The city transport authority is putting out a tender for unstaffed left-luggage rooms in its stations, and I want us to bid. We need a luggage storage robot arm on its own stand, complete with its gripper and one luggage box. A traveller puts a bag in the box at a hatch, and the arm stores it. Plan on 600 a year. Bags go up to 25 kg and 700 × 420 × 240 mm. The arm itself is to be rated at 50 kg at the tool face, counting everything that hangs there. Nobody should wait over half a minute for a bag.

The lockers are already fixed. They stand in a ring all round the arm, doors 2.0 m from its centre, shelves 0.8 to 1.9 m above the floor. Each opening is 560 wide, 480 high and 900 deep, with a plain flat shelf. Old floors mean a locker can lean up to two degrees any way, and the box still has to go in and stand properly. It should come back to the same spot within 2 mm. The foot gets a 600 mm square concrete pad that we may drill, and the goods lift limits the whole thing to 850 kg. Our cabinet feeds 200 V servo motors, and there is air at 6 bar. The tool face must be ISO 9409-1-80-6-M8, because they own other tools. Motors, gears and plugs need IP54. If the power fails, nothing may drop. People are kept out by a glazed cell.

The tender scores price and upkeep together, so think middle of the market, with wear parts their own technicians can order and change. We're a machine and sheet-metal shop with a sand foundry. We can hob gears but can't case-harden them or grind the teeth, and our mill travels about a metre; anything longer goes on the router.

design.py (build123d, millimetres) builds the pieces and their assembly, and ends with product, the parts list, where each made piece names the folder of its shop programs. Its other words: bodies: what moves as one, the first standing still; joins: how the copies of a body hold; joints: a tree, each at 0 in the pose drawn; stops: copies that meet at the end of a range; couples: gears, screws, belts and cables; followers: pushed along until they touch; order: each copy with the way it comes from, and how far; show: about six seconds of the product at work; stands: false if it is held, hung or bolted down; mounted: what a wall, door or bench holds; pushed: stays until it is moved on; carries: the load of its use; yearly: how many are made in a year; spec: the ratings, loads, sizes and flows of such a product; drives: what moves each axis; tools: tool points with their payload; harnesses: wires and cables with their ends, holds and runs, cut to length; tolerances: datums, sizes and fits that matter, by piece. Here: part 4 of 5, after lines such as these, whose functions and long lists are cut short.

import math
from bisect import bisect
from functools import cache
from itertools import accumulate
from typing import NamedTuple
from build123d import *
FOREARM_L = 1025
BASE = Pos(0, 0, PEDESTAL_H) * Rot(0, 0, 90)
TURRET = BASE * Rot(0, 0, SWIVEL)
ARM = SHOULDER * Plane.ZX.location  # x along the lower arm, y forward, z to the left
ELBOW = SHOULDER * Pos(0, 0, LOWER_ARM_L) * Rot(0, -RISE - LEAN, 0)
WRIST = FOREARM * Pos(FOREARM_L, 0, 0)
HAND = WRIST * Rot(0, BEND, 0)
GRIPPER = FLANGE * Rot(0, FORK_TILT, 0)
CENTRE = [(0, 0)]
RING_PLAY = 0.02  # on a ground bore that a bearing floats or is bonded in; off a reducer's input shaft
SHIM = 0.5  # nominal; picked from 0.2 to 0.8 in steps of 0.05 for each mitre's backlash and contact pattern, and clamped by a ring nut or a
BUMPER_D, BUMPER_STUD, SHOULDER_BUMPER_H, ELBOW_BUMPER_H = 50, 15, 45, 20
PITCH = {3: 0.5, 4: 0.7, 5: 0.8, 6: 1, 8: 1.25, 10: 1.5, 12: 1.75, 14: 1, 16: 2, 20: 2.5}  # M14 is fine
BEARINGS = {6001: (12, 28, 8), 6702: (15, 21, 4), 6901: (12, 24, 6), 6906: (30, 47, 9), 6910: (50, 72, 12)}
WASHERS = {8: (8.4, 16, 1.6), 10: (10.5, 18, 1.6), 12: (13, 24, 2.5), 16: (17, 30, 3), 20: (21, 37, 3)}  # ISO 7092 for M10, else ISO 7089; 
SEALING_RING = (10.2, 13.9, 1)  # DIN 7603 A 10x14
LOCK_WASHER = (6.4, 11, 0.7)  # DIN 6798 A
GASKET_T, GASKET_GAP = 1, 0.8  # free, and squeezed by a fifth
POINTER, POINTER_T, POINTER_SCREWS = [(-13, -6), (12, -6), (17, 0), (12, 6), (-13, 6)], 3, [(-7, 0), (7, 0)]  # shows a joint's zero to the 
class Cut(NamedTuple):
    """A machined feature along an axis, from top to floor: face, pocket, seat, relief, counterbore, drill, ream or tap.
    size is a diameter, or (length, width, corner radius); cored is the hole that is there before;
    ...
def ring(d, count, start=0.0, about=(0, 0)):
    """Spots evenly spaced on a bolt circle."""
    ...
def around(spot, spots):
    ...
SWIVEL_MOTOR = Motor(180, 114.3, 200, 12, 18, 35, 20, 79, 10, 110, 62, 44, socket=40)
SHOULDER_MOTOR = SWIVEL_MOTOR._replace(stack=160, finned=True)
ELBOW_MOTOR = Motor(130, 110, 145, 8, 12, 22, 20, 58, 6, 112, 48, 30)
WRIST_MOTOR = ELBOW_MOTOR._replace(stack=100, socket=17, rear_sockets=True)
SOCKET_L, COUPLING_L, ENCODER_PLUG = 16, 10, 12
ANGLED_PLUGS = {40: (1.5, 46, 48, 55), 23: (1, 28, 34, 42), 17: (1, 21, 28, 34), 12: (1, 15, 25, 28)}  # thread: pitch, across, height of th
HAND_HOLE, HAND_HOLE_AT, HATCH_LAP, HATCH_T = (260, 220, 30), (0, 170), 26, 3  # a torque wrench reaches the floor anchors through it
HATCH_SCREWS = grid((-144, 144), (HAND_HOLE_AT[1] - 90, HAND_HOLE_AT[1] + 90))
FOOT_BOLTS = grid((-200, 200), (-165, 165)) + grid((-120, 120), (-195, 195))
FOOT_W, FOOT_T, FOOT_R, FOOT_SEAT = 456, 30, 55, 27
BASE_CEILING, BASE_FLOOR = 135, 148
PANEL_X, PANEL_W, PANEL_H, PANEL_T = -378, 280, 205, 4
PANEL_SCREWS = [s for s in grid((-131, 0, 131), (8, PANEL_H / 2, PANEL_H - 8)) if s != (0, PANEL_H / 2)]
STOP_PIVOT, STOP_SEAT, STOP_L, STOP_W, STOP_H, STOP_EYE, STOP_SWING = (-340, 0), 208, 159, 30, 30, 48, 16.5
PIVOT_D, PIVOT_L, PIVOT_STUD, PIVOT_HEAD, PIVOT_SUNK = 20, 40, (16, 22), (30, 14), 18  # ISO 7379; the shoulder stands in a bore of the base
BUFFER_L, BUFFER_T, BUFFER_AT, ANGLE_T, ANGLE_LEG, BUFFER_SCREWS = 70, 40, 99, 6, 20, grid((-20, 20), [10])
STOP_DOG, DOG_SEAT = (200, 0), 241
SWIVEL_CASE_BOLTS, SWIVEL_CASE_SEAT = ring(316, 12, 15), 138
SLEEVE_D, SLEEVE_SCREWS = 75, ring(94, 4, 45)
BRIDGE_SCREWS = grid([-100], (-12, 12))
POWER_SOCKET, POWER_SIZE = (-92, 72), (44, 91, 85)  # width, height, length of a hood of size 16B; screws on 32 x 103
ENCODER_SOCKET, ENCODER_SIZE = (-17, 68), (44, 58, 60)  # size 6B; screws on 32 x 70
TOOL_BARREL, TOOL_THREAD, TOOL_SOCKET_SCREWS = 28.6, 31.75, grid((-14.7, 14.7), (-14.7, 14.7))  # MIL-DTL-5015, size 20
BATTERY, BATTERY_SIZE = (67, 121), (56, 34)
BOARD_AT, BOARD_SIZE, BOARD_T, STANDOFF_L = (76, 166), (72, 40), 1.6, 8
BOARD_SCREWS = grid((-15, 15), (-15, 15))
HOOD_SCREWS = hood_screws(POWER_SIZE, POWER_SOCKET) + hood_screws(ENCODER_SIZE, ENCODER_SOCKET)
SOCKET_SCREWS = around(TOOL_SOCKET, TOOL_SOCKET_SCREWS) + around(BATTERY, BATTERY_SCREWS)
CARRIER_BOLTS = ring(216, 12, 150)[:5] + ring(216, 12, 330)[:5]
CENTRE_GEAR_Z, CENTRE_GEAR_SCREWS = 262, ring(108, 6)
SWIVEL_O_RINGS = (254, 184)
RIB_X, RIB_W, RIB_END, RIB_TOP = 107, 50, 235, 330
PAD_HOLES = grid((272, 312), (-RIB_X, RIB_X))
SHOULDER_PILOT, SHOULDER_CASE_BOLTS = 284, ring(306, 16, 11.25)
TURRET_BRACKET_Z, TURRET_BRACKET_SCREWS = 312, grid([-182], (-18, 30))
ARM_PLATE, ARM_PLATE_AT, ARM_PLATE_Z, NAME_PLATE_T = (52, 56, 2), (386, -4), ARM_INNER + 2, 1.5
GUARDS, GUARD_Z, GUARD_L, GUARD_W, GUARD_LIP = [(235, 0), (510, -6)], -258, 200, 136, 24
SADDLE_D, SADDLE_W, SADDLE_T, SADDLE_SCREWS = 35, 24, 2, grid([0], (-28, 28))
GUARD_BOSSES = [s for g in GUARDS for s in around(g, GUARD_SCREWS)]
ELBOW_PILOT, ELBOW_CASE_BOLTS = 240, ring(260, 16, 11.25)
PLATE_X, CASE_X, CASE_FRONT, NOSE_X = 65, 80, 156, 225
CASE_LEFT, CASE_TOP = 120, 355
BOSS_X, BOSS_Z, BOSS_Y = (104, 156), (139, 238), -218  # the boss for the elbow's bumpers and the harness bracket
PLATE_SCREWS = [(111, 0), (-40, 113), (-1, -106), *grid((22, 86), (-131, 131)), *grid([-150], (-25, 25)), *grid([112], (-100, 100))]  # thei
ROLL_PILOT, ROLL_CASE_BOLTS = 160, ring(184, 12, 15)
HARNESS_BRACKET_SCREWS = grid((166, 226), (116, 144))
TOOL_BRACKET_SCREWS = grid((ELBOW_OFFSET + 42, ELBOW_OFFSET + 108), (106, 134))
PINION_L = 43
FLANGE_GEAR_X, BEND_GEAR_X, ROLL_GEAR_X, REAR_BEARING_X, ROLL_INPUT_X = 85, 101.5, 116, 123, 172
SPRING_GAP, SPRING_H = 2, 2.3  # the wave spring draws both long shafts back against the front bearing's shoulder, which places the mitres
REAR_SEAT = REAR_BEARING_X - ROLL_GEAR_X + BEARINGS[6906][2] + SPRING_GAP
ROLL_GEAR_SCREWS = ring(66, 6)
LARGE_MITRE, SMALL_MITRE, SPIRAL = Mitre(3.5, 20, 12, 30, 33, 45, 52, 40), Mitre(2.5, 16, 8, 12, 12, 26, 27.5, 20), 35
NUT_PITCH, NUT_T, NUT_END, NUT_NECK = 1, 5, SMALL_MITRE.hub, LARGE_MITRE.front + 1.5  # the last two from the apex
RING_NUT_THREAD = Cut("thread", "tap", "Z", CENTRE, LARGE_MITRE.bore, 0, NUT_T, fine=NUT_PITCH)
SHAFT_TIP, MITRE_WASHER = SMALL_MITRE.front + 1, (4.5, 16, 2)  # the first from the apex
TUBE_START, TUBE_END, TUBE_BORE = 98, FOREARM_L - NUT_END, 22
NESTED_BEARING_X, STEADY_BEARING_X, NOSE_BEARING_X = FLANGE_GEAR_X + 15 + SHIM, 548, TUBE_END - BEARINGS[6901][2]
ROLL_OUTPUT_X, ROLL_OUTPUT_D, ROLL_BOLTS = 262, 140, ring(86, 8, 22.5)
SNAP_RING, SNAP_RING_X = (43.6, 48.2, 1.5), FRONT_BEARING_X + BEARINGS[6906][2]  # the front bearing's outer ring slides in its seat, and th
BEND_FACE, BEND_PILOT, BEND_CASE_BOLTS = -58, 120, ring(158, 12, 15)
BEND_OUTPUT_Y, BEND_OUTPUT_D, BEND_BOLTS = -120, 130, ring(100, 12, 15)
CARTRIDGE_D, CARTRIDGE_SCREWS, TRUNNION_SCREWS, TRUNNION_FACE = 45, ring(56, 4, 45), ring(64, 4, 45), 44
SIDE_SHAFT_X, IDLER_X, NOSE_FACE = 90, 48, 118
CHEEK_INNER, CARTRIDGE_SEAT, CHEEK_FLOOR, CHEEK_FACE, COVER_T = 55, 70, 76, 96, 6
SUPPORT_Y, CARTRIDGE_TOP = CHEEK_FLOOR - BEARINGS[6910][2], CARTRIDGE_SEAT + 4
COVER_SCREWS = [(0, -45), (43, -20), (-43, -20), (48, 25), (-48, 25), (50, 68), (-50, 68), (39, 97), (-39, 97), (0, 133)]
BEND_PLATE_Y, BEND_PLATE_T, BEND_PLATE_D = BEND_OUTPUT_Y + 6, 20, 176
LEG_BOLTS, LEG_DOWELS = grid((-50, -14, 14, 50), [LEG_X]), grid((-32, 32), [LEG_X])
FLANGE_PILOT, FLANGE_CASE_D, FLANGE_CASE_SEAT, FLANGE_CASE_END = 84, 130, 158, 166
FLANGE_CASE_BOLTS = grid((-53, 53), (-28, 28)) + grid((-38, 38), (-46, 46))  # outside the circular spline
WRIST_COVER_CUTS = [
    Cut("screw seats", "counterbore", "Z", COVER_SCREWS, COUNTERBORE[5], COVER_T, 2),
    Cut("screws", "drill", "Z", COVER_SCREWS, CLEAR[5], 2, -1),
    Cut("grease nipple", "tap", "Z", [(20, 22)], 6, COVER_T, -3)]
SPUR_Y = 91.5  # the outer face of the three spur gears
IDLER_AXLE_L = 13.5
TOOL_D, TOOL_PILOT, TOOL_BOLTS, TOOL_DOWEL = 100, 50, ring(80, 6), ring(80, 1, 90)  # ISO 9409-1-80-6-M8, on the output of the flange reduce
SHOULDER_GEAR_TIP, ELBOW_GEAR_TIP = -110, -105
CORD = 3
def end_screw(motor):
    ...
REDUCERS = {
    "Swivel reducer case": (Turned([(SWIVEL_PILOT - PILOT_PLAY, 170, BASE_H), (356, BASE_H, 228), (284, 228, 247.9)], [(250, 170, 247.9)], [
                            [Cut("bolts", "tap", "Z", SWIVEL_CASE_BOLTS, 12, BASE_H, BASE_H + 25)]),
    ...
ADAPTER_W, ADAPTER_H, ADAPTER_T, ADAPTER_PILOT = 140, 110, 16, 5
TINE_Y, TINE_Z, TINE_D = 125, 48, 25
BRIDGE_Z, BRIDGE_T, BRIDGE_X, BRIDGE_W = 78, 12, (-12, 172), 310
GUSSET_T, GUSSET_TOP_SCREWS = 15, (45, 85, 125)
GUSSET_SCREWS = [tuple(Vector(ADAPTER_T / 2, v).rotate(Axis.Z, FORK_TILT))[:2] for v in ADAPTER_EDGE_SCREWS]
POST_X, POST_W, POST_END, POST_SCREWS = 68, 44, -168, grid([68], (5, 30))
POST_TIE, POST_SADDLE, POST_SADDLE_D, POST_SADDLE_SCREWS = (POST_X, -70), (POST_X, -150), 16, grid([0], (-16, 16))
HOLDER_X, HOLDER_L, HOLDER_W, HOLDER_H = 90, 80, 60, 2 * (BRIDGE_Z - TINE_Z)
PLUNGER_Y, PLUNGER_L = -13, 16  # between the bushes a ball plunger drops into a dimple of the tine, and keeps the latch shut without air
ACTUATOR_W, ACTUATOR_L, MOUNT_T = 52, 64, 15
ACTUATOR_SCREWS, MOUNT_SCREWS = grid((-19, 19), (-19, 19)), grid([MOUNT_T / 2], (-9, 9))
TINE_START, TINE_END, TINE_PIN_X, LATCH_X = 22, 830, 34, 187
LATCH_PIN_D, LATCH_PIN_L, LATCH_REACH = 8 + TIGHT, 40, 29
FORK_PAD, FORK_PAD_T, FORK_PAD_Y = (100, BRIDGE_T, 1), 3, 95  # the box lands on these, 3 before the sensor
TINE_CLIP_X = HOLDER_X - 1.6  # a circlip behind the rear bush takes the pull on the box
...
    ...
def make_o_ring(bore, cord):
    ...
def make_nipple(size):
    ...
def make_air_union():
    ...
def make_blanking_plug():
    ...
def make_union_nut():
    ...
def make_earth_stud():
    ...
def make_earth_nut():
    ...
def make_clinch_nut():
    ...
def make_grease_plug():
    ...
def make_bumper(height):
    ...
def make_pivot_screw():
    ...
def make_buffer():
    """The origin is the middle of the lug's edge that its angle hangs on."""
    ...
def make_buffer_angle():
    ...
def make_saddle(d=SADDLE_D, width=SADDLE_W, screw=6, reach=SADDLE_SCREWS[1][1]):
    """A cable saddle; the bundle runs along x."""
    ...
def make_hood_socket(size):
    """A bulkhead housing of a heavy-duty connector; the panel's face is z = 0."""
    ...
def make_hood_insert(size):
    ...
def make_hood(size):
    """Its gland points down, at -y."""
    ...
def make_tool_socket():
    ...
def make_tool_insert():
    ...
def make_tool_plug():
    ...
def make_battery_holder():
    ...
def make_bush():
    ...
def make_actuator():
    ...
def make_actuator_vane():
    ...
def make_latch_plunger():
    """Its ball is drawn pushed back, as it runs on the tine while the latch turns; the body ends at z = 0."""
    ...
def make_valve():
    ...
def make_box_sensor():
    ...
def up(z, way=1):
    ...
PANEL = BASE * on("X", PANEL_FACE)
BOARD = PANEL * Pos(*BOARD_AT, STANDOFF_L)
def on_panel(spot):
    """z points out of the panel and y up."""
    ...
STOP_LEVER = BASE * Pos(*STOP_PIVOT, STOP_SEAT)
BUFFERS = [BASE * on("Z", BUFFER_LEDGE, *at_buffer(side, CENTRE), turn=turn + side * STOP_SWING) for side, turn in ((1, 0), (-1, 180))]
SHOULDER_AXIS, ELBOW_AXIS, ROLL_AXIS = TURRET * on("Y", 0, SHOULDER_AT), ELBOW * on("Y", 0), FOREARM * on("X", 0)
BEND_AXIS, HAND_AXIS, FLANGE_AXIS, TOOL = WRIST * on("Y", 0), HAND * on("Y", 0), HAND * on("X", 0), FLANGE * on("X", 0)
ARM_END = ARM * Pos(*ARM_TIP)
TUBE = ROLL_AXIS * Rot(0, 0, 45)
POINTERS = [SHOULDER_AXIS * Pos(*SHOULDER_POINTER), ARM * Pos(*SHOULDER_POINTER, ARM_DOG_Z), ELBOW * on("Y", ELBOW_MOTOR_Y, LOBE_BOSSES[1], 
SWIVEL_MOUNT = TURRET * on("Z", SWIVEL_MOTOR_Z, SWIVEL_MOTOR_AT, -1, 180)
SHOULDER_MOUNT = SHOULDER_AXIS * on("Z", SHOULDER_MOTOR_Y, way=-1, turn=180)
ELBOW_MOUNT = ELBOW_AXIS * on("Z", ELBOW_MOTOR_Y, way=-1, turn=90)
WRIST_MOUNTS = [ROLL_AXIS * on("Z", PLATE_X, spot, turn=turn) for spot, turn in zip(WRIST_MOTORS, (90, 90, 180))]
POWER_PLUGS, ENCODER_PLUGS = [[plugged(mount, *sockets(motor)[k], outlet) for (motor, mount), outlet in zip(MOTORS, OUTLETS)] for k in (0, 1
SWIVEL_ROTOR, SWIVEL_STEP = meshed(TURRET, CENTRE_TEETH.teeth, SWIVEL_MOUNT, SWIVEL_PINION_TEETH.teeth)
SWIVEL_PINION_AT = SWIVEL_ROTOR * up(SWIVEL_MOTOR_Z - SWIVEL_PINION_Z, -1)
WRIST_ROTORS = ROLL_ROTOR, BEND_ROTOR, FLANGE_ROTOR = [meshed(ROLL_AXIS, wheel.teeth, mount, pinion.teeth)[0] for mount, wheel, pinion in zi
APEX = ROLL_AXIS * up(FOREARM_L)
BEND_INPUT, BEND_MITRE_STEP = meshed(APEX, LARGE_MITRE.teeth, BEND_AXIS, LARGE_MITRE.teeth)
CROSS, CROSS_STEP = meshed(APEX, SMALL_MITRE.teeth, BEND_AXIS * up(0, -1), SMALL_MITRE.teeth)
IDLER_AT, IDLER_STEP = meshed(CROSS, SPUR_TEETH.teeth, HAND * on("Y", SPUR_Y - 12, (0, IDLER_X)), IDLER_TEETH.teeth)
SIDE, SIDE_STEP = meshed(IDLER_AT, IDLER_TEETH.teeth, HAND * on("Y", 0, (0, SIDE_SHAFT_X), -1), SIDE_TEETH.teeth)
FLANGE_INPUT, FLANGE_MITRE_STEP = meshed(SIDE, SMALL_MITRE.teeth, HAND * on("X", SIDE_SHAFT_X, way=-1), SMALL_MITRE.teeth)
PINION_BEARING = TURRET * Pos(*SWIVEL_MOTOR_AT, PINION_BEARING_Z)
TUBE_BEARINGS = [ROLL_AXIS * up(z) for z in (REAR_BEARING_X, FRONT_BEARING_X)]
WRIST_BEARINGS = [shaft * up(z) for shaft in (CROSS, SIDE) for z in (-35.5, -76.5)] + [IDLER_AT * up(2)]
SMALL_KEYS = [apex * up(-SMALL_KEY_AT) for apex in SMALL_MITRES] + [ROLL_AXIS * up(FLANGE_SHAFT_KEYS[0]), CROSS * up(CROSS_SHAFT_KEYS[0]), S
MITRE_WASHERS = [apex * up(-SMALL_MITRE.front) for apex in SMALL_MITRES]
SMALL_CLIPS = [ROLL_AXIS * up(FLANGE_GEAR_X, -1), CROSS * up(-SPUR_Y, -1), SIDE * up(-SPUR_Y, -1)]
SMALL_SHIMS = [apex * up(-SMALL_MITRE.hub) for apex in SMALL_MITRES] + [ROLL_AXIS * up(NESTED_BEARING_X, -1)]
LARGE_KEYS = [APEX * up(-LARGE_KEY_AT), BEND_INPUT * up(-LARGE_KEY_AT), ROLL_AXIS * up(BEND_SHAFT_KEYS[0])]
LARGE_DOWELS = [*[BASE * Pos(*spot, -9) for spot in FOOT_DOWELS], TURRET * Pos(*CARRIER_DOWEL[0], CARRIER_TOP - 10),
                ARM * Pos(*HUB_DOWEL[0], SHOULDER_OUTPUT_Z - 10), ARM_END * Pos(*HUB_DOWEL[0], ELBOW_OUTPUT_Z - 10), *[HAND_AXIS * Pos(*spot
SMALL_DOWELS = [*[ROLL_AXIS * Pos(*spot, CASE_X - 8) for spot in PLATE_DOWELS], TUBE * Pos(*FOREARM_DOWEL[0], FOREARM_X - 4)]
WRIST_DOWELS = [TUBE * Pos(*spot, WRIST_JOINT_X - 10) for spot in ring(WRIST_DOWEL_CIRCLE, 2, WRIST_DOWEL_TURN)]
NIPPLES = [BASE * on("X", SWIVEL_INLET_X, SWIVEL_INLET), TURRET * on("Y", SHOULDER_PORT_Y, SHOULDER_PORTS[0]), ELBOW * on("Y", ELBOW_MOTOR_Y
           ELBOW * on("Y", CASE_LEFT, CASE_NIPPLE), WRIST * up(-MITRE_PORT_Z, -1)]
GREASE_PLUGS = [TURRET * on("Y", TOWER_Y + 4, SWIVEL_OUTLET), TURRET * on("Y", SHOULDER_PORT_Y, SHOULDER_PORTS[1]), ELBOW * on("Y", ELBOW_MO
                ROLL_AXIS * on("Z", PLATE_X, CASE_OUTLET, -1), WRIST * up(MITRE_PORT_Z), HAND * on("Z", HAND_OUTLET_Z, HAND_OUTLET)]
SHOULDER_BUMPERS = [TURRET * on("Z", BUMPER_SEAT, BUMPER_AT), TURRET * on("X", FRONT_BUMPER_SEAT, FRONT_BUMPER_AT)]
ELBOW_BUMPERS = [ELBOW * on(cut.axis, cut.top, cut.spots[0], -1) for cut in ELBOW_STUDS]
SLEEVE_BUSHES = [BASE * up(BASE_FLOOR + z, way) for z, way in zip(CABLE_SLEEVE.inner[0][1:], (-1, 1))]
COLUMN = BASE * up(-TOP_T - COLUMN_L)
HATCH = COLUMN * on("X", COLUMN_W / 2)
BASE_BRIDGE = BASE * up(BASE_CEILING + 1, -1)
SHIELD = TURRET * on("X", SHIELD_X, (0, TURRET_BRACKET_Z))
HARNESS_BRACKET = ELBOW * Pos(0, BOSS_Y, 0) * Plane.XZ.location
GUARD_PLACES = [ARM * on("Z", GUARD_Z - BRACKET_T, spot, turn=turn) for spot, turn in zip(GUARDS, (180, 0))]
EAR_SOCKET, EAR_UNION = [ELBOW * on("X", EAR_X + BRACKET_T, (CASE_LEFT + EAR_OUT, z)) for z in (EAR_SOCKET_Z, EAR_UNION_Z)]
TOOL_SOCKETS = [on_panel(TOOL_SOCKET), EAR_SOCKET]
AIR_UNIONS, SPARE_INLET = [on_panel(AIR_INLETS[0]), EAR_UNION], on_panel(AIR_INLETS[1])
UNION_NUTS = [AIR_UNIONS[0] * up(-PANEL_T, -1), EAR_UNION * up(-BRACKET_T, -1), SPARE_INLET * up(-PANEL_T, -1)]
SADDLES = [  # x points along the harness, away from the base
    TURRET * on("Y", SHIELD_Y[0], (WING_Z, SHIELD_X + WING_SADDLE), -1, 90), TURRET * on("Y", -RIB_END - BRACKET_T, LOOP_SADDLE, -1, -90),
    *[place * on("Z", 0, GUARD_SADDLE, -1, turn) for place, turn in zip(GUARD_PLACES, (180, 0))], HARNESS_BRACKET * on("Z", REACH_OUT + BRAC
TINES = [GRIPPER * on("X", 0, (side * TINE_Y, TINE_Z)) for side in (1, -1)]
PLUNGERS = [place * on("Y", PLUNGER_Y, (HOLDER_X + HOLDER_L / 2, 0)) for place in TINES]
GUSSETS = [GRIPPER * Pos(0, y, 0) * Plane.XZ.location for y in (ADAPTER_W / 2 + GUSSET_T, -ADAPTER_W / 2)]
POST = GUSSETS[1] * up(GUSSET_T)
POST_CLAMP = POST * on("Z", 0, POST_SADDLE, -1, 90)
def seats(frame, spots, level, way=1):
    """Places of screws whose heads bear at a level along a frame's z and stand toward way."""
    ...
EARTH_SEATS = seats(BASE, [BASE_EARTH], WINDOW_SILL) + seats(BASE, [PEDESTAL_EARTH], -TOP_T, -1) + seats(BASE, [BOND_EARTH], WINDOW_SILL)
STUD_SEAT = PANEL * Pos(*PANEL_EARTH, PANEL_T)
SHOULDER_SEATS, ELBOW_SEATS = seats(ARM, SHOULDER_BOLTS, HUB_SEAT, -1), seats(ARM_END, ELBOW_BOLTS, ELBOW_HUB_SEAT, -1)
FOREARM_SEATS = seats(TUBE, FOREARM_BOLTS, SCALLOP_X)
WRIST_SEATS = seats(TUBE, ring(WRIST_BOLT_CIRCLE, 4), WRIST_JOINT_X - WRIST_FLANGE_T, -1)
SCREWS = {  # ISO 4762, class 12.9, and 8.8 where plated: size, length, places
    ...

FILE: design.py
    "Pedestal screw": (6, 12, seats(HATCH, HATCH_SCREWS, HATCH_T)),
    "Swivel case bolt": (12, 80, seats(BASE, SWIVEL_CASE_BOLTS, SWIVEL_CASE_SEAT, -1)),
    "Sleeve screw": (8, 16, seats(BASE, SLEEVE_SCREWS, BASE_FLOOR + 6)),
    "Bridge screw": (8, 16, seats(BASE_BRIDGE, BRIDGE_SCREWS, BRACKET_T)),
    "Earth screw": (6, 12, [place * up(LOCK_WASHER[2]) for place in EARTH_SEATS]),
    "Panel screw": (5, 12, seats(PANEL, PANEL_SCREWS, 0, -1)),
    "Hood screw": (4, 8, seats(PANEL, HOOD_SCREWS, -4, -1)),
    "Socket screw": (3, 6, seats(PANEL, SOCKET_SCREWS, -3, -1) + seats(EAR_SOCKET, TOOL_SOCKET_SCREWS, 3)),
    "Board screw": (3, 6, seats(BOARD, BOARD_SCREWS, BOARD_T)),
    "Carrier bolt": (12, 100, seats(TURRET, CARRIER_BOLTS, 181, -1)),
    "Stop dog": (20, 35, seats(TURRET, [STOP_DOG], DOG_SEAT, -1)),
    "Buffer screw": (6, 16, [p for buffer in BUFFERS for p in seats(buffer, BUFFER_SCREWS, ANGLE_T)]),
    "Pointer screw": (4, 12, [p for pointer in POINTERS for p in seats(pointer, POINTER_SCREWS, POINTER_T)]),
    "Centre gear screw": (6, 20, seats(TURRET, CENTRE_GEAR_SCREWS, CENTRE_GEAR_Z + 11)),
    "Swivel pinion screw": (8, 100, seats(SWIVEL_PINION_AT, CENTRE, 39, -1)),
    "Shoulder gear screw": (8, 50, seats(SHOULDER_AXIS, CENTRE, SHOULDER_GEAR_TIP, -1)),
    "Elbow gear screw": (6, 45, seats(ELBOW_AXIS, CENTRE, ELBOW_GEAR_TIP, -1)),
    "Large motor screw": (12, 35, [p for mount in (SWIVEL_MOUNT, SHOULDER_MOUNT) for p in seats(mount, ring(SWIVEL_MOTOR.circle, 4, 45), -SWIVEL_MOTOR.flange, -1)]),
    "Shoulder case bolt": (12, 50, seats(SHOULDER_AXIS, SHOULDER_CASE_BOLTS, -95, -1)),
    "Shield screw": (8, 16, seats(TURRET, TURRET_BRACKET_SCREWS, TURRET_BRACKET_Z + BRACKET_T)),
    "Loop plate screw": (12, 20, seats(TURRET * on("Y", 0), PAD_HOLES[::2], -RIB_END - BRACKET_T, -1)),
    "Shoulder hub bolt": (16, 60, [place * up(WASHERS[16][2]) for place in SHOULDER_SEATS]),
    "Elbow hub bolt": (12, 60, [place * up(WASHERS[12][2]) for place in ELBOW_SEATS]),
    "Guard screw": (6, 12, seats(ARM, GUARD_BOSSES, GUARD_Z - BRACKET_T, -1)),
    "Saddle screw": (6, 10, [p for saddle in SADDLES[:5] for p in seats(saddle, SADDLE_SCREWS, SADDLE_T)]),
    "Elbow case bolt": (10, 45, seats(ELBOW_AXIS, ELBOW_CASE_BOLTS, -85, -1)),
    "Small motor screw": (8, 25, [p for mount in (ELBOW_MOUNT, *WRIST_MOUNTS) for p in seats(mount, ring(WRIST_MOTOR.circle, 4, 45), -WRIST_MOTOR.flange, -1)]),
    "Motor plate screw": (6, 20, seats(ROLL_AXIS, PLATE_SCREWS, PLATE_X + 7, -1)),
    "Bracket screw": (6, 12, seats(ELBOW_AXIS, HARNESS_BRACKET_SCREWS, BOSS_Y - BRACKET_T, -1) + seats(ELBOW_AXIS, TOOL_BRACKET_SCREWS, CASE_LEFT + BRACKET_T) + seats(SADDLES[5], SADDLE_SCREWS, SADDLE_T)),
    "Pinion screw": (6, 20, [rotor * up(WRIST_MOTOR.shoulder + PINION_L + 3) for rotor in WRIST_ROTORS]),
    "Roll case bolt": (8, 35, seats(ROLL_AXIS, ROLL_CASE_BOLTS, 243)),
    "Roll gear screw": (5, 40, seats(ROLL_AXIS, ROLL_GEAR_SCREWS, ROLL_GEAR_X + 24, -1)),
    "Roll hub bolt": (10, 30, seats(TUBE, ROLL_BOLTS, 277)),
    "Forearm bolt": (8, 100, [place * up(WASHERS[8][2]) for place in FOREARM_SEATS]),
    "Mitre screw": (4, 12, [place * up(MITRE_WASHER[2]) for place in MITRE_WASHERS]),
    "Wrist bolt": (10, 40, [place * up(WASHERS[10][2]) for place in WRIST_SEATS]),
    "Bend case bolt": (6, 35, seats(BEND_AXIS, BEND_CASE_BOLTS, -77, -1)),
    "Cartridge screw": (4, 12, seats(BEND_AXIS, TRUNNION_SCREWS, 48) + seats(HAND_AXIS, around((0, SIDE_SHAFT_X), CARTRIDGE_SCREWS), CARTRIDGE_TOP)),
    "Bend plate bolt": (8, 20, seats(HAND_AXIS, BEND_BOLTS, BEND_PLATE_Y - BEND_PLATE_T + 6, -1)),
    "Leg bolt": (10, 30, seats(HAND_AXIS, LEG_BOLTS, BEND_PLATE_Y - BEND_PLATE_T + 11, -1)),
    "Idler screw": (5, 30, seats(HAND_AXIS, [(0, IDLER_X)], CHEEK_FLOOR + IDLER_AXLE_L + 1.2)),
    "Cover screw": (5, 12, seats(HAND_AXIS, COVER_SCREWS, CHEEK_FACE + GASKET_GAP + 2)),
    "Flange case bolt": (5, 50, seats(FLANGE_AXIS, FLANGE_CASE_BOLTS, FLANGE_CASE_SEAT)),
    "Tool bolt": (8, 25, seats(TOOL, TOOL_BOLTS, ADAPTER_T)),
    "Gusset screw": (8, 30, seats(GUSSETS[0], GUSSET_SCREWS, 0, -1) + seats(GUSSETS[1], GUSSET_SCREWS, GUSSET_T)),
    "Fork plate bolt": (8, 25, seats(GRIPPER, BRIDGE_BOLTS, BRIDGE_Z + BRIDGE_T)),
    "Mount screw": (6, 25, seats(GRIPPER, BRIDGE_MOUNT_SCREWS, BRIDGE_Z + BRIDGE_T)),
    "Actuator screw": (5, 25, [p for tine in TINES for p in seats(tine, ACTUATOR_SCREWS, MOUNT_T)]),
    "Valve screw": (4, 20, seats(GRIPPER, VALVE_SCREWS + SENSOR_SCREWS, BRIDGE_Z + BRIDGE_T)),
    "Post saddle screw": (4, 6, seats(POST_CLAMP, POST_SADDLE_SCREWS, SADDLE_T)),
    "Post screw": (6, 16, seats(POST, POST_SCREWS, BRACKET_T))}


def screws(name):
    size, length, places = SCREWS[name]
    return [place * make_screw(size, length) for place in places]


if __name__ == "__main__":
    assembly = Compound(children=[
        Pos(0, 0, 0) * make_pedestal_sole(),  # Pedestal sole-1
        COLUMN * make_pedestal_column(),  # Pedestal column-1
        HATCH * make_pedestal_cover(),  # Pedestal cover-1
        BASE * make_pedestal_top(),  # Pedestal top-1
        BASE * make_base(),  # Base-1
        *[place * make_ring(*WASHERS[20]) for place in seats(BASE, FOOT_BOLTS, FOOT_SEAT)],  # Foot washer
        BASE * up(BASE_FLOOR) * make_cable_sleeve(),  # Cable sleeve-1
        *[place * make_sleeve_bush() for place in SLEEVE_BUSHES],  # Sleeve bush
        BASE_BRIDGE * make_base_bridge(),  # Base bridge-1
        STOP_LEVER * make_stop_lever(),  # Stop lever-1
        STOP_LEVER * make_pivot_screw(),  # Pivot screw-1
        *[place * make_buffer() for place in BUFFERS],  # Swivel buffer
        *[place * make_buffer_angle() for place in BUFFERS],  # Buffer angle
        PANEL * make_connector_panel(),  # Connector panel-1
        PANEL * up(PANEL_T) * make_panel_gasket(),  # Panel gasket-1
        on_panel(POWER_SOCKET) * make_hood_socket(POWER_SIZE),  # Power socket-1
        on_panel(POWER_SOCKET) * make_hood_insert(POWER_SIZE),  # Power insert-1
        on_panel(POWER_SOCKET) * make_hood(POWER_SIZE),  # Power plug-1
        on_panel(ENCODER_SOCKET) * make_hood_socket(ENCODER_SIZE),  # Signal socket-1
        on_panel(ENCODER_SOCKET) * make_hood_insert(ENCODER_SIZE),  # Signal insert-1
        on_panel(ENCODER_SOCKET) * make_hood(ENCODER_SIZE),  # Signal plug-1
        *[place * make_tool_socket() for place in TOOL_SOCKETS],  # Tool socket
        *[place * make_tool_insert() for place in TOOL_SOCKETS],  # Tool insert

        *[place * make_tool_plug() for place in TOOL_SOCKETS],  # Tool plug
        *[place * make_air_union() for place in AIR_UNIONS],  # Air union
        SPARE_INLET * make_blanking_plug(),  # Blanking plug-1
        *[place * make_union_nut() for place in UNION_NUTS],  # Union nut
        on_panel(BATTERY) * make_battery_holder(),  # Battery holder-1
        BOARD * make_battery_board(),  # Battery board-1
        *[place * make_ring(3, 4.2, STANDOFF_L) for place in seats(BOARD, BOARD_SCREWS, -STANDOFF_L)],  # Stand-off
        BASE * make_unit("Swivel reducer case"),  # Swivel reducer case-1
        TURRET * make_unit("Swivel reducer carrier"),  # Swivel reducer carrier-1
        TURRET * make_unit("Swivel reducer input"),  # Swivel reducer input-1
        *[TURRET * up(z) * make_o_ring(285, CORD) for z in SWIVEL_O_RINGS],  # Swivel O-ring
        TURRET * up(CENTRE_GEAR_Z) * make_centre_gear(),  # Centre gear-1
        TURRET * make_turret(),  # Turret-1
        TURRET * up(286) * make_ring(SLEEVE_D, 95, 10),  # Sleeve seal-1
        *[place * make_bumper(SHOULDER_BUMPER_H) for place in SHOULDER_BUMPERS],  # Shoulder bumper
        SWIVEL_MOUNT * make_stator(SWIVEL_MOTOR),  # Swivel motor-1
        SWIVEL_ROTOR * make_rotor(SWIVEL_MOTOR),  # Swivel rotor-1
        SWIVEL_MOUNT * make_brake(SWIVEL_MOTOR),  # Swivel brake-1
        SWIVEL_MOUNT * make_encoder(SWIVEL_MOTOR),  # Swivel encoder-1
        SWIVEL_PINION_AT * make_swivel_pinion(),  # Swivel pinion-1
        PINION_BEARING * make_inner_ring(6910),  # Pinion bearing inner-1
        PINION_BEARING * make_outer_ring(6910),  # Pinion bearing outer-1
        SHOULDER_MOUNT * make_stator(SHOULDER_MOTOR),  # Shoulder motor-1
        SHOULDER_MOUNT * make_rotor(SHOULDER_MOTOR),  # Shoulder rotor-1
        SHOULDER_MOUNT * make_brake(SHOULDER_MOTOR),  # Shoulder brake-1
        SHOULDER_MOUNT * make_encoder(SHOULDER_MOTOR),  # Shoulder encoder-1
        SHOULDER_AXIS * make_unit("Shoulder reducer case"),  # Shoulder reducer case-1
        ARM * make_unit("Shoulder reducer carrier"),  # Shoulder reducer carrier-1
        SHOULDER_AXIS * Rot(0, 0, 180) * make_unit("Shoulder reducer input"),  # Shoulder reducer input-1
        SHOULDER_AXIS * up(-56) * make_o_ring(279, CORD),  # Shoulder O-ring-1
        SHOULDER_AXIS * up(-24) * make_ring(55, 72, 8),  # Shoulder seal-1
        SHIELD * make_turret_shield(),  # Turret shield-1
        TURRET * on("Y", -RIB_END - BRACKET_T) * make_loop_plate(),  # Loop plate-1
        ARM * make_lower_arm(),  # Lower arm-1
        ARM * Pos(*ARM_PLATE_AT, ARM_PLATE_Z) * make_name_plate(),  # Name plate-1
        *[place * make_zero_pointer() for place in POINTERS],  # Zero pointer
        *[place * make_ring(*WASHERS[16]) for place in SHOULDER_SEATS],  # Shoulder washer
        *[place * make_ring(*WASHERS[12]) for place in ELBOW_SEATS],  # Elbow washer
        *[place * make_arm_guard() for place in GUARD_PLACES],  # Arm guard
        *[place * make_saddle() for place in SADDLES],  # Cable saddle
        *[place * make_clinch_nut() for saddle in SADDLES[:5] for place in seats(saddle, SADDLE_SCREWS, -BRACKET_T, -1)],  # Clinch nut
        ELBOW_AXIS * make_unit("Elbow reducer case"),  # Elbow reducer case-1
        ARM_END * make_unit("Elbow reducer carrier"),  # Elbow reducer carrier-1
        ELBOW_AXIS * Rot(0, 0, -90) * make_unit("Elbow reducer input"),  # Elbow reducer input-1
        ELBOW_AXIS * up(-52) * make_o_ring(235, CORD),  # Elbow O-ring-1
        ELBOW_AXIS * up(-30) * make_ring(35, 47, 7),  # Elbow seal-1
        ELBOW * make_elbow_housing(),  # Elbow housing-1
        *[place * make_bumper(ELBOW_BUMPER_H) for place in ELBOW_BUMPERS],  # Elbow bumper
        ELBOW_MOUNT * make_stator(ELBOW_MOTOR),  # Elbow motor-1
        ELBOW_MOUNT * make_rotor(ELBOW_MOTOR),  # Elbow rotor-1
        ELBOW_MOUNT * make_brake(ELBOW_MOTOR),  # Elbow brake-1
        ELBOW_MOUNT * make_encoder(ELBOW_MOTOR),  # Elbow encoder-1
        HARNESS_BRACKET * make_harness_bracket(),  # Harness bracket-1
        ELBOW_AXIS * up(CASE_LEFT) * make_tool_bracket(),  # Tool bracket-1
        ROLL_AXIS * up(PLATE_X) * make_motor_plate(),  # Motor plate-1
        *[place * make_stator(WRIST_MOTOR) for place in WRIST_MOUNTS],  # Wrist motor
        *[place * make_rotor(WRIST_MOTOR) for place in WRIST_ROTORS],  # Wrist rotor
        *[place * make_brake(WRIST_MOTOR) for place in WRIST_MOUNTS],  # Wrist brake
        *[place * make_encoder(WRIST_MOTOR) for place in WRIST_MOUNTS],  # Wrist encoder
        *[place * make_angled_plug(SWIVEL_MOTOR.socket) for place in POWER_PLUGS[:2]],  # Large plug
        POWER_PLUGS[2] * make_angled_plug(ELBOW_MOTOR.socket),  # Middle plug-1
        *[place * make_angled_plug(WRIST_MOTOR.socket) for place in POWER_PLUGS[3:]],  # Small plug
        *[place * make_angled_plug(ENCODER_PLUG) for place in ENCODER_PLUGS],  # Encoder plug
        ROLL_ROTOR * up(WRIST_MOTOR.shoulder + PINION_L, -1) * make_end_pinion(),  # End pinion-1
        FLANGE_ROTOR * up(WRIST_MOTOR.shoulder) * make_flange_pinion(),  # Flange pinion-1
        BEND_ROTOR * up(WRIST_MOTOR.shoulder) * make_middle_pinion(),  # Middle pinion-1
        *[place * up(WRIST_MOTOR.shoulder + PINION_L) * make_ring(6.6, 32, 3) for place in WRIST_ROTORS],  # Pinion washer
        ROLL_AXIS * make_unit("Roll reducer case"),  # Roll reducer case-1
        TUBE * make_unit("Roll reducer output"),  # Roll reducer output-1
        ROLL_AXIS * make_unit("Roll reducer input"),  # Roll reducer input-1
        ROLL_AXIS * up(217) * make_o_ring(155, CORD),  # Roll O-ring-1
        ROLL_AXIS * up(ROLL_GEAR_X) * make_roll_gear(),  # Roll gear-1
        ROLL_AXIS * up(BEND_GEAR_X) * make_bend_gear(),  # Bend gear-1
        ROLL_AXIS * up(FLANGE_GEAR_X) * make_flange_gear(),  # Flange gear-1
        ROLL_AXIS * make_bend_shaft(),  # Bend shaft-1
        ROLL_AXIS * make_flange_shaft(),  # Flange shaft-1
        ROLL_AXIS * up(ROLL_GEAR_X + REAR_SEAT, -1) * make_ring(41, 46, SPRING_H),  # Wave spring-1
        *[place * make_inner_ring(6906) for place in TUBE_BEARINGS],  # Tube bearing inner
        *[place * make_outer_ring(6906) for place in TUBE_BEARINGS],  # Tube bearing outer
        ROLL_AXIS * up(NESTED_BEARING_X) * make_inner_ring(6901),  # Nested bearing inner-1
        ROLL_AXIS * up(NESTED_BEARING_X) * make_outer_ring(6901),  # Nested bearing outer-1
        ROLL_AXIS * up(STEADY_BEARING_X) * make_inner_ring(6702),  # Steady bearing inner-1
        ROLL_AXIS * up(STEADY_BEARING_X) * make_outer_ring(6702),  # Steady bearing outer-1
        ROLL_AXIS * up(STEADY_BEARING_X) * make_ring(BEARINGS[6702][1] + RING_PLAY, TUBE_BORE + 0.2, BEARINGS[6702][2]),  # Tolerance ring-1
        ROLL_AXIS * up(NOSE_BEARING_X) * make_inner_ring(6901),  # Nose bearing inner-1
        ROLL_AXIS * up(NOSE_BEARING_X) * make_outer_ring(6901),  # Nose bearing outer-1
        TUBE * make_roll_hub(),  # Roll hub-1
        TUBE * make_forearm(),  # Forearm-1
        *[place * make_ring(*WASHERS[8]) for place in FOREARM_SEATS],  # Forearm washer
        *[place * make_ring(*WASHERS[10]) for place in WRIST_SEATS],  # Wrist washer
        *[place * make_pin(8, 20) for place in WRIST_DOWELS],  # Wrist dowel
        ROLL_AXIS * make_bearing_carrier(),  # Bearing carrier-1
        ROLL_AXIS * up(SNAP_RING_X) * make_snap_ring(),  # Snap ring-1
        WRIST * make_wrist_housing(),  # Wrist housing-1
        APEX * make_mitre(LARGE_MITRE, 1),  # Large mitre-1
        BEND_INPUT * make_mitre(LARGE_MITRE, -1),  # Large mating mitre-1
        *[place * make_mitre(SMALL_MITRE, 1) for place in (APEX, SIDE)],  # Small mitre
        *[place * make_mitre(SMALL_MITRE, -1) for place in (CROSS, FLANGE_INPUT)],  # Small mating mitre
        *[place * up(-LARGE_MITRE.hub) * make_ring(30.1, 36, SHIM) for place in (APEX, BEND_INPUT)],  # Large shim
        *[place * make_ring(12.1, 16, SHIM) for place in SMALL_SHIMS],  # Small shim
        BEND_AXIS * make_unit("Bend reducer case"),  # Bend reducer case-1
        HAND_AXIS * make_unit("Bend reducer output"),  # Bend reducer output-1
        BEND_INPUT * make_unit("Bend reducer input"),  # Bend reducer input-1
        BEND_AXIS * make_trunnion(),  # Trunnion-1
        HAND_AXIS * Pos(0, SIDE_SHAFT_X) * make_cartridge(),  # Cartridge-1
        *[place * make_cross_shaft() for place in (CROSS, SIDE)],  # Cross shaft
        CROSS * up(-SPUR_Y) * make_wrist_spur(),  # Wrist spur-1
        SIDE * up(-SPUR_Y) * make_side_spur(),  # Side spur-1
        IDLER_AT * make_idler_gear(),  # Idler gear-1
        HAND_AXIS * Pos(0, IDLER_X, CHEEK_FLOOR) * make_idler_axle(),  # Idler axle-1
        HAND_AXIS * Pos(0, IDLER_X, CHEEK_FLOOR + IDLER_AXLE_L) * make_ring(5.3, 15, 1.2),  # Idler washer-1
        *[place * make_inner_ring(6001) for place in WRIST_BEARINGS],  # Wrist bearing inner
        *[place * make_outer_ring(6001) for place in WRIST_BEARINGS],  # Wrist bearing outer
        BEND_AXIS * up(SUPPORT_Y) * make_inner_ring(6910),  # Support bearing inner-1
        BEND_AXIS * up(SUPPORT_Y) * make_outer_ring(6910),  # Support bearing outer-1
        BEND_AXIS * up(CHEEK_INNER) * make_ring(55, 72, 8),  # Cheek seal-1
        HAND * make_wrist_body(),  # Wrist body-1
        HAND_AXIS * up(BEND_PLATE_Y - BEND_PLATE_T) * make_bend_plate(),  # Bend plate-1
        HAND_AXIS * up(CHEEK_FACE) * make_wrist_gasket(),  # Wrist gasket-1
        HAND_AXIS * up(CHEEK_FACE + GASKET_GAP) * make_wrist_cover(),  # Wrist cover-1
        HAND_AXIS * Pos(*WRIST_COVER_CUTS[2].spots[0], CHEEK_FACE + GASKET_GAP + COVER_T) * make_nipple(6),  # Wrist nipple-1
        FLANGE_AXIS * make_unit("Flange reducer case"),  # Flange reducer case-1
        FLANGE_AXIS * make_unit("Flange reducer output"),  # Flange reducer output-1
        FLANGE_INPUT * make_unit("Flange reducer input"),  # Flange reducer input-1
        *[place * make_key(12) for place in SMALL_KEYS],  # Small key
        *[place * make_key(30) for place in LARGE_KEYS],  # Large key
        *[place * make_circlip(12) for place in SMALL_CLIPS],  # Small circlip
        ROLL_AXIS * up(BEND_GEAR_X, -1) * make_circlip(30),  # Large circlip-1
        *[place * up(-LARGE_MITRE.front) * make_ring_nut() for place in (APEX, BEND_INPUT)],  # Ring nut
        *[place * make_ring(*MITRE_WASHER) for place in MITRE_WASHERS],  # Mitre washer
        *[place * make_pin(10, 20) for place in LARGE_DOWELS],  # Large dowel
        *[place * make_pin(6, 16) for place in SMALL_DOWELS],  # Small dowel
        *[place * make_nipple(10) for place in NIPPLES],  # Grease nipple
        *[place * make_ring(*SEALING_RING) for place in GREASE_PLUGS],  # Plug washer
        *[place * up(SEALING_RING[2]) * make_grease_plug() for place in GREASE_PLUGS],  # Grease plug
        TOOL * Pos(*TOOL_DOWEL[0], -8) * make_pin(8, 16),  # Tool dowel-1
        TOOL * make_adapter(),  # Adapter-1
        *[place * make_gusset() for place in GUSSETS],  # Gusset
        GRIPPER * up(BRIDGE_Z) * make_fork_plate(),  # Fork plate-1
        *[place * up(HOLDER_X) * make_tine_holder() for place in TINES],  # Tine holder
        *[place * end * make_bush() for place in TINES for end in (up(HOLDER_X), up(HOLDER_X + HOLDER_L, -1))],  # Tine bush
        *[place * make_actuator_mount() for place in TINES],  # Actuator mount
        *[place * make_actuator() for place in TINES],  # Latch actuator
        *[place * make_actuator_vane() for place in TINES],  # Actuator vane
        *[place * make_latch_plunger() for place in PLUNGERS],  # Latch plunger
        *[place * make_tine() for place in TINES],  # Tine
        *[place * up(TINE_CLIP_X, -1) * make_circlip(TINE_D) for place in TINES],  # Tine circlip
        *[place * on("Y", -12, (TINE_PIN_X, 0)) * make_pin(4, 24) for place in TINES],  # Drive pin
        *[place * on("Y", -LATCH_REACH, (LATCH_X, 0)) * make_latch_pin() for place in TINES],  # Latch pin
        *[GRIPPER * on("X", BRIDGE_X[1], (side * FORK_PAD_Y, BRIDGE_Z + BRIDGE_T / 2)) * make_fork_pad() for side in (1, -1)],  # Fork pad
        GRIPPER * Pos(VALVE_X, 0, BRIDGE_Z) * make_valve(),  # Valve block-1
        GRIPPER * Pos(SENSOR_X, 0, BRIDGE_Z) * make_box_sensor(),  # Box sensor-1
        POST * make_cable_post(),  # Cable post-1
        POST_CLAMP * make_saddle(POST_SADDLE_D, 14, 4, POST_SADDLE_SCREWS[1][1]),  # Post saddle-1
        BOX * on("X", 0) * make_box_front(),  # Box front-1
        *[BOX * on("X", FRONT_T, (side * TINE_Y, TINE_Z)) * make_keyhole_plate() for side in (-1, 1)],  # Keyhole plate
        BOX * on("Z", BOX_H, (FRONT_T, 0), -1) * make_box_shell(),  # Box shell-1
        BOX * on("Z", FLOOR_Z, (FRONT_T, 0), -1) * make_box_floor(),  # Box floor-1
        BOX * on("X", FRONT_T + BOX_L) * make_box_back(),  # Box back-1
        BOX * on("X", RIB_AT) * make_box_rib(),  # Box rib-1
        *[BOX * place * make_box_gusset() for place in (on("X", BOX_GUSSET_AT), on("X", BOX_GUSSET_AT + FRONT_T, way=-1, turn=180))],  # Box gusset
        BOX * on("Y", -BOX_W / 2, (0, FRONT_T)) * make_box_sill(),  # Box sill-1
        *[BOX * on("X", 0, spot, -1) * make_rivet(FRONT_T + KEYHOLE_T) for spot in FRONT_RIVETS],  # Front rivet
        *[BOX * on("Y", side * BOX_W / 2, (z, FRONT_T + x), side) * make_rivet(2 * BOX_T) for side in (1, -1) for x, z in SIDE_RIVETS],  # Side rivet
        *screws("Foot bolt"),  # Foot bolt
        *screws("Pedestal screw"),  # Pedestal screw
        *screws("Swivel case bolt"),  # Swivel case bolt
        *screws("Sleeve screw"),  # Sleeve screw
        *screws("Bridge screw"),  # Bridge screw
        *[place * make_ring(*LOCK_WASHER) for place in (*EARTH_SEATS, STUD_SEAT)],  # Earth lock washer
        STUD_SEAT * up(-PANEL_T) * make_earth_stud(),  # Earth stud-1
        STUD_SEAT * up(LOCK_WASHER[2]) * make_earth_nut(),  # Earth nut-1
        *screws("Earth screw"),  # Earth screw
        *screws("Panel screw"),  # Panel screw
        *screws("Hood screw"),  # Hood screw
        *screws("Socket screw"),  # Socket screw
        *screws("Board screw"),  # Board screw
        *screws("Carrier bolt"),  # Carrier bolt
        *screws("Stop dog"),  # Stop dog
        *screws("Buffer screw"),  # Buffer screw
        *screws("Pointer screw"),  # Pointer screw
        *screws("Centre gear screw"),  # Centre gear screw
        *screws("Swivel pinion screw"),  # Swivel pinion screw
        *screws("Shoulder gear screw"),  # Shoulder gear screw
        *screws("Elbow gear screw"),  # Elbow gear screw
        *screws("Large motor screw"),  # Large motor screw
        *screws("Shoulder case bolt"),  # Shoulder case bolt
        *screws("Shield screw"),  # Shield screw
        *screws("Loop plate screw"),  # Loop plate screw
        *screws("Shoulder hub bolt"),  # Shoulder hub bolt
        *screws("Elbow hub bolt"),  # Elbow hub bolt
        *screws("Guard screw"),  # Guard screw
        *screws("Saddle screw"),  # Saddle screw
        *screws("Elbow case bolt"),  # Elbow case bolt
        *screws("Small motor screw"),  # Small motor screw
        *screws("Motor plate screw"),  # Motor plate screw
        *screws("Bracket screw"),  # Bracket screw
        *screws("Pinion screw"),  # Pinion screw
        *screws("Roll case bolt"),  # Roll case bolt
        *screws("Roll gear screw"),  # Roll gear screw
        *screws("Roll hub bolt"),  # Roll hub bolt
        *screws("Forearm bolt"),  # Forearm bolt
        *screws("Wrist bolt"),  # Wrist bolt
        *screws("Bend case bolt"),  # Bend case bolt
        *screws("Cartridge screw"),  # Cartridge screw
        *screws("Bend plate bolt"),  # Bend plate bolt
        *screws("Leg bolt"),  # Leg bolt
        *screws("Idler screw"),  # Idler screw
        *screws("Cover screw"),  # Cover screw
        *screws("Flange case bolt"),  # Flange case bolt
        *screws("Mitre screw"),  # Mitre screw
        *screws("Tool bolt"),  # Tool bolt
        *screws("Gusset screw"),  # Gusset screw
        *screws("Fork plate bolt"),  # Fork plate bolt
        *screws("Mount screw"),  # Mount screw
        *screws("Actuator screw"),  # Actuator screw
        *screws("Valve screw"),  # Valve screw
        *screws("Post screw"),  # Post screw
        *screws("Post saddle screw"),  # Post saddle screw
    ])


# ================================================================ the product
def copies(name, *numbers):
    """Names of copies: the numbers given, or all screws of that name."""
    return [f"{name}-{k}" for k in numbers or range(1, len(SCREWS[name][2]) + 1)]


def first(*names):
    return [f"{name}-1" for name in names]


def every(*names):
    return [copy for name in names for copy in copies(name)]


def motor_case(name, k=1):
    return [f"{name} {part}-{k}" for part in ("motor", "brake", "encoder")]


def bearing(name, k=1):
    return [f"{name} bearing {part}-{k}" for part in ("inner", "outer")]


def saddled(k):
    return [f"Cable saddle-{k}", *copies("Saddle screw", 2 * k - 1, 2 * k), *copies("Clinch nut", 2 * k - 1, 2 * k)]


def pointer(k):
    return [f"Zero pointer-{k}", *copies("Pointer screw", 2 * k - 1, 2 * k)]


def clamped(k):
    """What sets, drives and holds a small mitre."""
    return [f"{name}-{k}" for name in ("Small shim", "Small key", "Mitre washer", "Mitre screw")]


def plugs(*numbers):
    return copies("Plug washer", *numbers) + copies("Grease plug", *numbers)


def reducer(name):
    return first(*[part for part in REDUCERS if part.startswith(name)])


def made(material, finish, *names, **more):
    return {name: {"folder": name.lower().replace(" ", "_"), "material": material, "finish": finish, **more} for name in names}


def bought(what, finish="steel", material="steel", **more):
    return {"bought": what, "finish": finish, "material": material, **more}


def threads(cuts):
    return [{"male": False, "d": c.size, "pitch": c.pitch, "from": [*spot, c.top], "to": [*spot, c.floor]} for c in cuts if c.kind == "tap" for spot in c.spots]


def stud(size, length, fine=0, start=0):
    return [{"male": True, "d": size, "pitch": fine or PITCH[size], "from": [0, 0, start], "to": [0, 0, start - length]}]


def nut_thread(apex):
    return stud(LARGE_MITRE.bore, NUT_NECK - NUT_END - NUT_PITCH, NUT_PITCH, apex - NUT_END)


def coupling(size, mouth=(0, 0, 0), way=(0, 0, 1), male=True):
    """The thread between a motor's socket and the nut of its plug."""
    return {"male": male, "d": size, "pitch": ANGLED_PLUGS[size][0], "from": list(mouth), "to": [m - COUPLING_L * w for m, w in zip(mouth, way)]}


def servo(name, motor, rating, grams):
    what = f"AC servo motor 200 V {rating}, 1500 rpm rated and 4500 at most, {motor.square} flange, with oil seal on the shaft, 24 V spring brake and absolute encoder"
    parts = {f"{name} {part}": bought(what, BLACK, grams=g) for part, g in zip(("motor", "rotor", "brake", "encoder"), grams)}
    parts[f"{name} rotor"].update(finish="steel", threads=threads([Cut("end screw", "tap", "Z", CENTRE, end_screw(motor), motor.reach, motor.reach - 22)]))
    for part, size, place in zip(("brake", "brake" if motor.rear_sockets else "encoder"), (motor.socket, ENCODER_PLUG), sockets(motor)):
        parts[f"{name} {part}"].setdefault("threads", []).append(coupling(size, *place))
    return parts


def gearbox(name, what, grams):
    parts = [part for part in REDUCERS if part.startswith(name)]
    return {part: bought(what, WHITE if part.endswith("case") else "steel", grams=g, threads=threads(REDUCERS[part][1])) for part, g in zip(parts, grams)}


def rings(name, what):
    return {f"{name} bearing {part}": bought(what) for part in ("inner", "outer")}


WHITE, BLACK = "#f2f2f0 paint", "#141414 paint"
PIECES = {
    **made("mild steel S235", WHITE, "Pedestal sole", "Pedestal column", "Pedestal cover", "Pedestal top"),
    **made("wear steel 450 HB", "steel", "Stop lever"),
    **made("cast iron", WHITE, "Base"),
    **made("ductile iron", WHITE, "Turret"),
    **made("aluminium A356", WHITE, "Lower arm", "Elbow housing", "Forearm", "Wrist housing", "Wrist body"),
    **made("aluminium 6061-T6", WHITE, "Motor plate", "Roll hub", "Bend plate", "Wrist cover"),
    **made("alloy steel 42CrMo4", "steel", "Centre gear", "Swivel pinion", "End pinion", "Middle pinion", "Flange pinion", "Roll gear", "Bend gear", "Flange gear", "Wrist spur", "Idler gear", "Side spur"),
    **made("alloy steel 42CrMo4", "steel", "Bend shaft", threads=nut_thread(FOREARM_L)),
    **made("steel C45", "steel", "Ring nut", threads=threads([RING_NUT_THREAD])),
    **made("alloy steel 42CrMo4", "steel", "Flange shaft", "Cross shaft", "Idler axle", "Latch pin"),
    **made("steel C45", "steel", "Cable sleeve", "Bearing carrier", "Trunnion", "Cartridge"),
    **made("aluminium 5052-H32", "aluminium", "Name plate", "Zero pointer"),
    **made("mild steel S235", "#555a56 paint", "Connector panel"),
    **made("steel DC01", BLACK, "Base bridge", "Turret shield", "Loop plate", "Arm guard", "Harness bracket", "Tool bracket", "Cable post"),
    **made("rubber NBR", "black rubber", "Panel gasket", "Wrist gasket"),
    **made("FR4", "green plastic", "Battery board"),
    **made("aluminium 6061-T6", "aluminium", "Adapter", "Gusset", "Fork plate", "Tine holder", "Actuator mount"),
    **made("alloy steel 42CrMo4", "chrome", "Tine"),
    **made("aluminium 5052-H32", WHITE, "Box front", "Box shell", "Box floor", "Box sill", "Box back", "Box rib", "Box gusset"),
    **made("stainless steel 304", "stainless steel", "Keyhole plate"),
    **servo("Swivel", SWIVEL_MOTOR, "3.7 kW, 23.5 N m, peak 59", (12500, 5200, 3800, 500)),
    **servo("Shoulder", SHOULDER_MOTOR, "4.4 kW, 28.4 N m, peak 71", (17000, 7200, 3800, 500)),
    **servo("Elbow", ELBOW_MOTOR, "1.8 kW, 11.5 N m, peak 29", (6600, 2400, 1700, 300)),
    **servo("Wrist", WRIST_MOTOR, "0.85 kW, 5.4 N m, peak 14", (4200, 1600, 1500, 300)),
    **gearbox("Swivel", "hollow cycloidal reducer size 200C with main bearings, 34.86:1, 1960 N m", (25000, 27000, 3500)),
    **gearbox("Shoulder", "cycloidal reducer size 320E with main bearings and input gear, 141:1, 3136 N m", (18000, 25300, 1000)),
    **gearbox("Elbow", "cycloidal reducer size 160E with main bearings and input gear, 145:1, 1568 N m", (11000, 15100, 300)),
    **gearbox("Roll", "hollow strain wave reducer size 45 with crossed-roller bearing, 80:1, 407 N m", (4600, 3500, 1900)),
    **gearbox("Bend", "compact cycloidal reducer size 42N, 65.5 long, with main bearings and input shaft, 81:1, 412 N m", (3400, 3600, 500)),
    **gearbox("Flange", "strain wave reducer, high-torque cup set size 32 (110 x 44) built in with input shaft, crossed-roller bearing and ISO 9409 output, 80:1, 153 N m", (1900, 1400, 500)),
    **{f"{size} {name}": bought(f"spiral mitre gear module {mitre.module}, {mitre.teeth} teeth, {SPIRAL} degrees {hand} hand, case hardened, teeth and bore ground, bore {mitre.bore} H6 with keyway")
       for size, mitre in (("Large", LARGE_MITRE), ("Small", SMALL_MITRE)) for name, hand in (("mitre", "right"), ("mating mitre", "left"))},
    **rings("Pinion", "open ball bearing 6910 C3, 50x72x12"), **rings("Tube", "ball bearing 6906-2RS C3, 30x47x9"), **rings("Support", "open ball bearing 6910 C3, 50x72x12"),
    **rings("Nested", "ball bearing 6901 C3, 12x24x6"), **rings("Steady", "ball bearing 6702-2RS, 15x21x4"), **rings("Nose", "ball bearing 6901 C3, 12x24x6"),
    **rings("Wrist", "ball bearing 6001 C3, 12x28x8"),
    **{name: {"bought": f"ISO4762 M{size}x{length}", "finish": "blackened steel"} for name, (size, length, _) in SCREWS.items()},
    **{f"{name} O-ring": bought(f"ORING {bore}x{CORD}", "black rubber", "rubber NBR") for name, bore in (("Swivel", 285), ("Shoulder", 279), ("Elbow", 235), ("Roll", 155))},
    **{f"{name} seal": bought(f"radial shaft seal DIN 3760 {size} {compound}", "black rubber", f"rubber {compound}")  # FKM where the lip runs at a motor's speed
       for name, size, compound in (("Sleeve", "75x95x10", "NBR"), ("Shoulder", "55x72x8", "FKM"), ("Elbow", "35x47x7", "FKM"), ("Cheek", "55x72x8", "NBR"))},
    **{f"Power {part}": bought("heavy-duty connector set size 16B, modular insert with 40 crimp contacts, the large ones for 10 mm2, 400 V 40 A", "#8c8e90 paint", "aluminium", grams=g) for part, g in (("socket", 150), ("insert", 110), ("plug", 420))},

    **{f"Signal {part}": bought("heavy-duty connector set size 6B, two high-density modules with 50 crimp contacts, 50 V 4 A", "#8c8e90 paint", "aluminium", grams=g) for part, g in (("socket", 100), ("insert", 50), ("plug", 220))},
    **{f"Tool {part}": bought("round connector set size 20, 17 contacts, 5 A", "#1c2622 paint", "aluminium", grams=g) for part, g in (("socket", 35), ("insert", 15), ("plug", 90))},
    **{f"{name} plug": bought(f"angled round plug M{size} with coupling nut and coded insert, {pins} contacts", BLACK, "zinc", grams=g, threads=[coupling(size, male=False)])
       for name, size, pins, g in (("Large", 40, 6, 380), ("Middle", 23, 6, 130), ("Small", 17, 6, 55), ("Encoder", ENCODER_PLUG, 8, 25))},
    "Foot washer": {"bought": "ISO7089 M20", "finish": "yellow zinc steel"},
    "Shoulder washer": {"bought": "ISO7089 M16", "finish": WHITE}, "Elbow washer": {"bought": "ISO7089 M12", "finish": WHITE},
    "Forearm washer": {"bought": "ISO7089 M8", "finish": WHITE}, "Wrist washer": bought("hardened washer ISO 7092 10.5x18x1.6", WHITE),
    "Large shim": bought("shim ring 30x36x0.5"), "Small shim": bought("shim ring 12x16x0.5"),
    "Sleeve bush": bought("conduit end bush 67 with rounded mouth", "black plastic", "PA6"),
    "Earth lock washer": bought("serrated lock washer DIN 6798 A 6.4", "zinc steel"),
    "Earth stud": {"bought": "STUD M6x16", "finish": "#555a56 paint"}, "Earth nut": {"bought": "ISO4032 M6", "finish": "zinc steel"},
    "Pinion washer": bought("shaft end washer 6.6x32x3"), "Mitre washer": bought("shaft end washer 4.5x16x2"),
    "Idler washer": bought("washer DIN 9021 M5"),
    "Pivot screw": bought(f"shoulder screw ISO 7379 {PIVOT_D}x{PIVOT_L}, M{PIVOT_STUD[0]}", threads=stud(*PIVOT_STUD, start=-PIVOT_SUNK)),
    **{part: bought(f"solid polyurethane buffer {BUFFER_L}x{STOP_H}x{BUFFER_T}, 95 Shore A, bonded on a steel angle", *look)
       for part, look in (("Swivel buffer", ("black rubber", "rubber")), ("Buffer angle", (WHITE, "steel")))},
    **{f"{name} bumper": bought(f"solid polyurethane bumper {BUMPER_D}x{height}, 92 Shore A, 40 kN, with M10 stud", "black rubber", "rubber", grams=g, threads=stud(10, BUMPER_STUD))
       for name, height, g in (("Shoulder", SHOULDER_BUMPER_H, 150), ("Elbow", ELBOW_BUMPER_H, 90))},
    "Fork pad": bought("self-adhesive polyurethane buffer strip 100x12x3", "black rubber", "rubber"),
    "Grease nipple": bought("grease nipple DIN 71412 M10x1, taper thread", "zinc steel", threads=stud(10, 5.5, 1)),
    "Wrist nipple": bought("grease nipple DIN 71412 M6", "zinc steel", threads=stud(6, 5.5)),
    "Air union": bought("bulkhead push-in union for 6 mm hose, M14x1", "brass", "brass", threads=stud(14, 12)),
    "Blanking plug": bought("blanking plug M14x1", "brass", "brass", threads=stud(14, 12)),
    "Union nut": {"bought": "ISO4035 M14x1", "finish": "zinc steel"},
    "Clinch nut": {"bought": "CLINCH M6", "finish": "blackened steel"},
    "Grease plug": bought("screw plug DIN 908 M10x1", "zinc steel", threads=stud(10, 8, 1)),
    "Plug washer": bought("copper washer DIN 7603 A 10x14x1", "copper", "copper"),
    "Battery holder": bought("panel battery holder with two 3.6 V AA lithium cells", "black plastic", "ABS", grams=75),
    "Stand-off": {"bought": "STANDOFF M3x8"},
    "Cable saddle": bought(f"two-hole cable saddle {SADDLE_D}", "blackened steel"),
    "Post saddle": bought(f"two-hole cable saddle {POST_SADDLE_D}", "blackened steel"),
    "Small key": bought("parallel key DIN 6885 A 4x4x12"),
    "Large key": bought("parallel key DIN 6885-3 A 6x4x12"),
    "Small circlip": bought("circlip DIN 471 12x1", "blackened steel", "spring steel", flexible=True),
    "Tine circlip": bought("circlip DIN 471 25x1.2", "blackened steel", "spring steel", flexible=True),
    "Large circlip": bought("circlip DIN 471 30x1.5", "blackened steel", "spring steel", flexible=True),
    "Snap ring": bought("snap ring for bores SB 47, 1.5 thick", "blackened steel", "spring steel", flexible=True),
    "Large dowel": {"bought": "ISO2338 10x20"}, "Small dowel": {"bought": "ISO2338 6x16"}, "Tool dowel": {"bought": "ISO2338 8x16"}, "Wrist dowel": {"bought": "ISO2338 8x20"},
    "Drive pin": {"bought": "ISO2338 4x24"},
    "Tine bush": bought("flanged wrapped bush 25x28x21.5", "bronze", "bronze"),
    "Wave spring": bought("nested wave spring washer 41x46, 260 N at 2 high", "blackened steel", "spring steel", flexible=True),
    "Tolerance ring": bought("light tolerance ring 21x22x4, waved spring strip 0.15", "stainless steel", "stainless spring steel 301", flexible=True),
    "Latch actuator": bought("pneumatic vane actuator 90 degrees, 3 N m at 6 bar, with closed switch", "#6f7488 paint", "aluminium", grams=330, threads=threads(ACTUATOR_THREADS)),
    "Actuator vane": bought("pneumatic vane actuator 90 degrees, 3 N m at 6 bar, with closed switch", grams=120),
    "Latch plunger": bought(f"spring plunger M8x{PLUNGER_L} with 5 mm ball, 1.5 mm stroke, 40 N", threads=stud(8, PLUNGER_L)),
    "Valve block": bought("5/2 bistable solenoid valve block 24 V 1 W with three sensor inputs", "black plastic", "aluminium", grams=180, threads=threads(VALVE_THREADS)),
    "Box sensor": bought("inductive proximity switch 24 V, factor 1, 8 mm range on aluminium", "black plastic", "PBT-GF30", grams=25, threads=threads(SENSOR_THREADS)),
    "Front rivet": {"bought": "RIVET 4x5", "finish": WHITE, "set": True}, "Side rivet": {"bought": "RIVET 4x3", "set": True}}

PIECES["Bend reducer input"]["threads"] = nut_thread(0)
PIECES["Flange reducer output"]["finish"] = "yellow zinc steel"
# These screws are painted over with their castings.
for painted in ("Shoulder case bolt", "Shoulder hub bolt", "Elbow hub bolt", "Elbow case bolt", "Roll case bolt", "Forearm bolt", "Wrist bolt", "Bend plate bolt", "Leg bolt", "Cover screw"):
    PIECES[painted]["finish"] = WHITE
for plated in ("Earth screw", "Panel screw", "Hood screw", "Socket screw", "Bracket screw"):
    PIECES[plated]["finish"] = "zinc steel"

BOX_COPIES = (first("Box front", "Box shell", "Box floor", "Box sill", "Box back", "Box rib") + copies("Box gusset", 1, 2) + copies("Keyhole plate", 1, 2)
              + copies("Front rivet", *range(1, 9)) + copies("Side rivet", *range(1, 9)))
SHOULDER_WASHERS, ELBOW_WASHERS = copies("Shoulder washer", *range(1, 13)), copies("Elbow washer", *range(1, 13))
PLUG_COPIES = [copies("Large plug", 1, 2) + first("Middle plug") + copies("Small plug", 1, 2, 3), copies("Encoder plug", *range(1, 7))]
BODIES = {
    "base": first("Pedestal sole", "Base"),
    "turret": first("Turret", "Swivel reducer carrier", "Swivel O-ring", "Sleeve seal", "Pinion bearing outer", "Shoulder reducer case", "Shoulder O-ring", "Shoulder seal", "Turret shield", "Loop plate")
    + motor_case("Swivel") + motor_case("Shoulder") + every("Carrier bolt", "Stop dog", "Large motor screw", "Shoulder case bolt", "Shield screw", "Loop plate screw")
    + copies("Large dowel", 3) + copies("Shoulder bumper", 1, 2) + copies("Grease nipple", 2) + plugs(1, 2) + pointer(1) + saddled(1) + saddled(2) + [plug for kind in PLUG_COPIES for plug in kind[:2]],
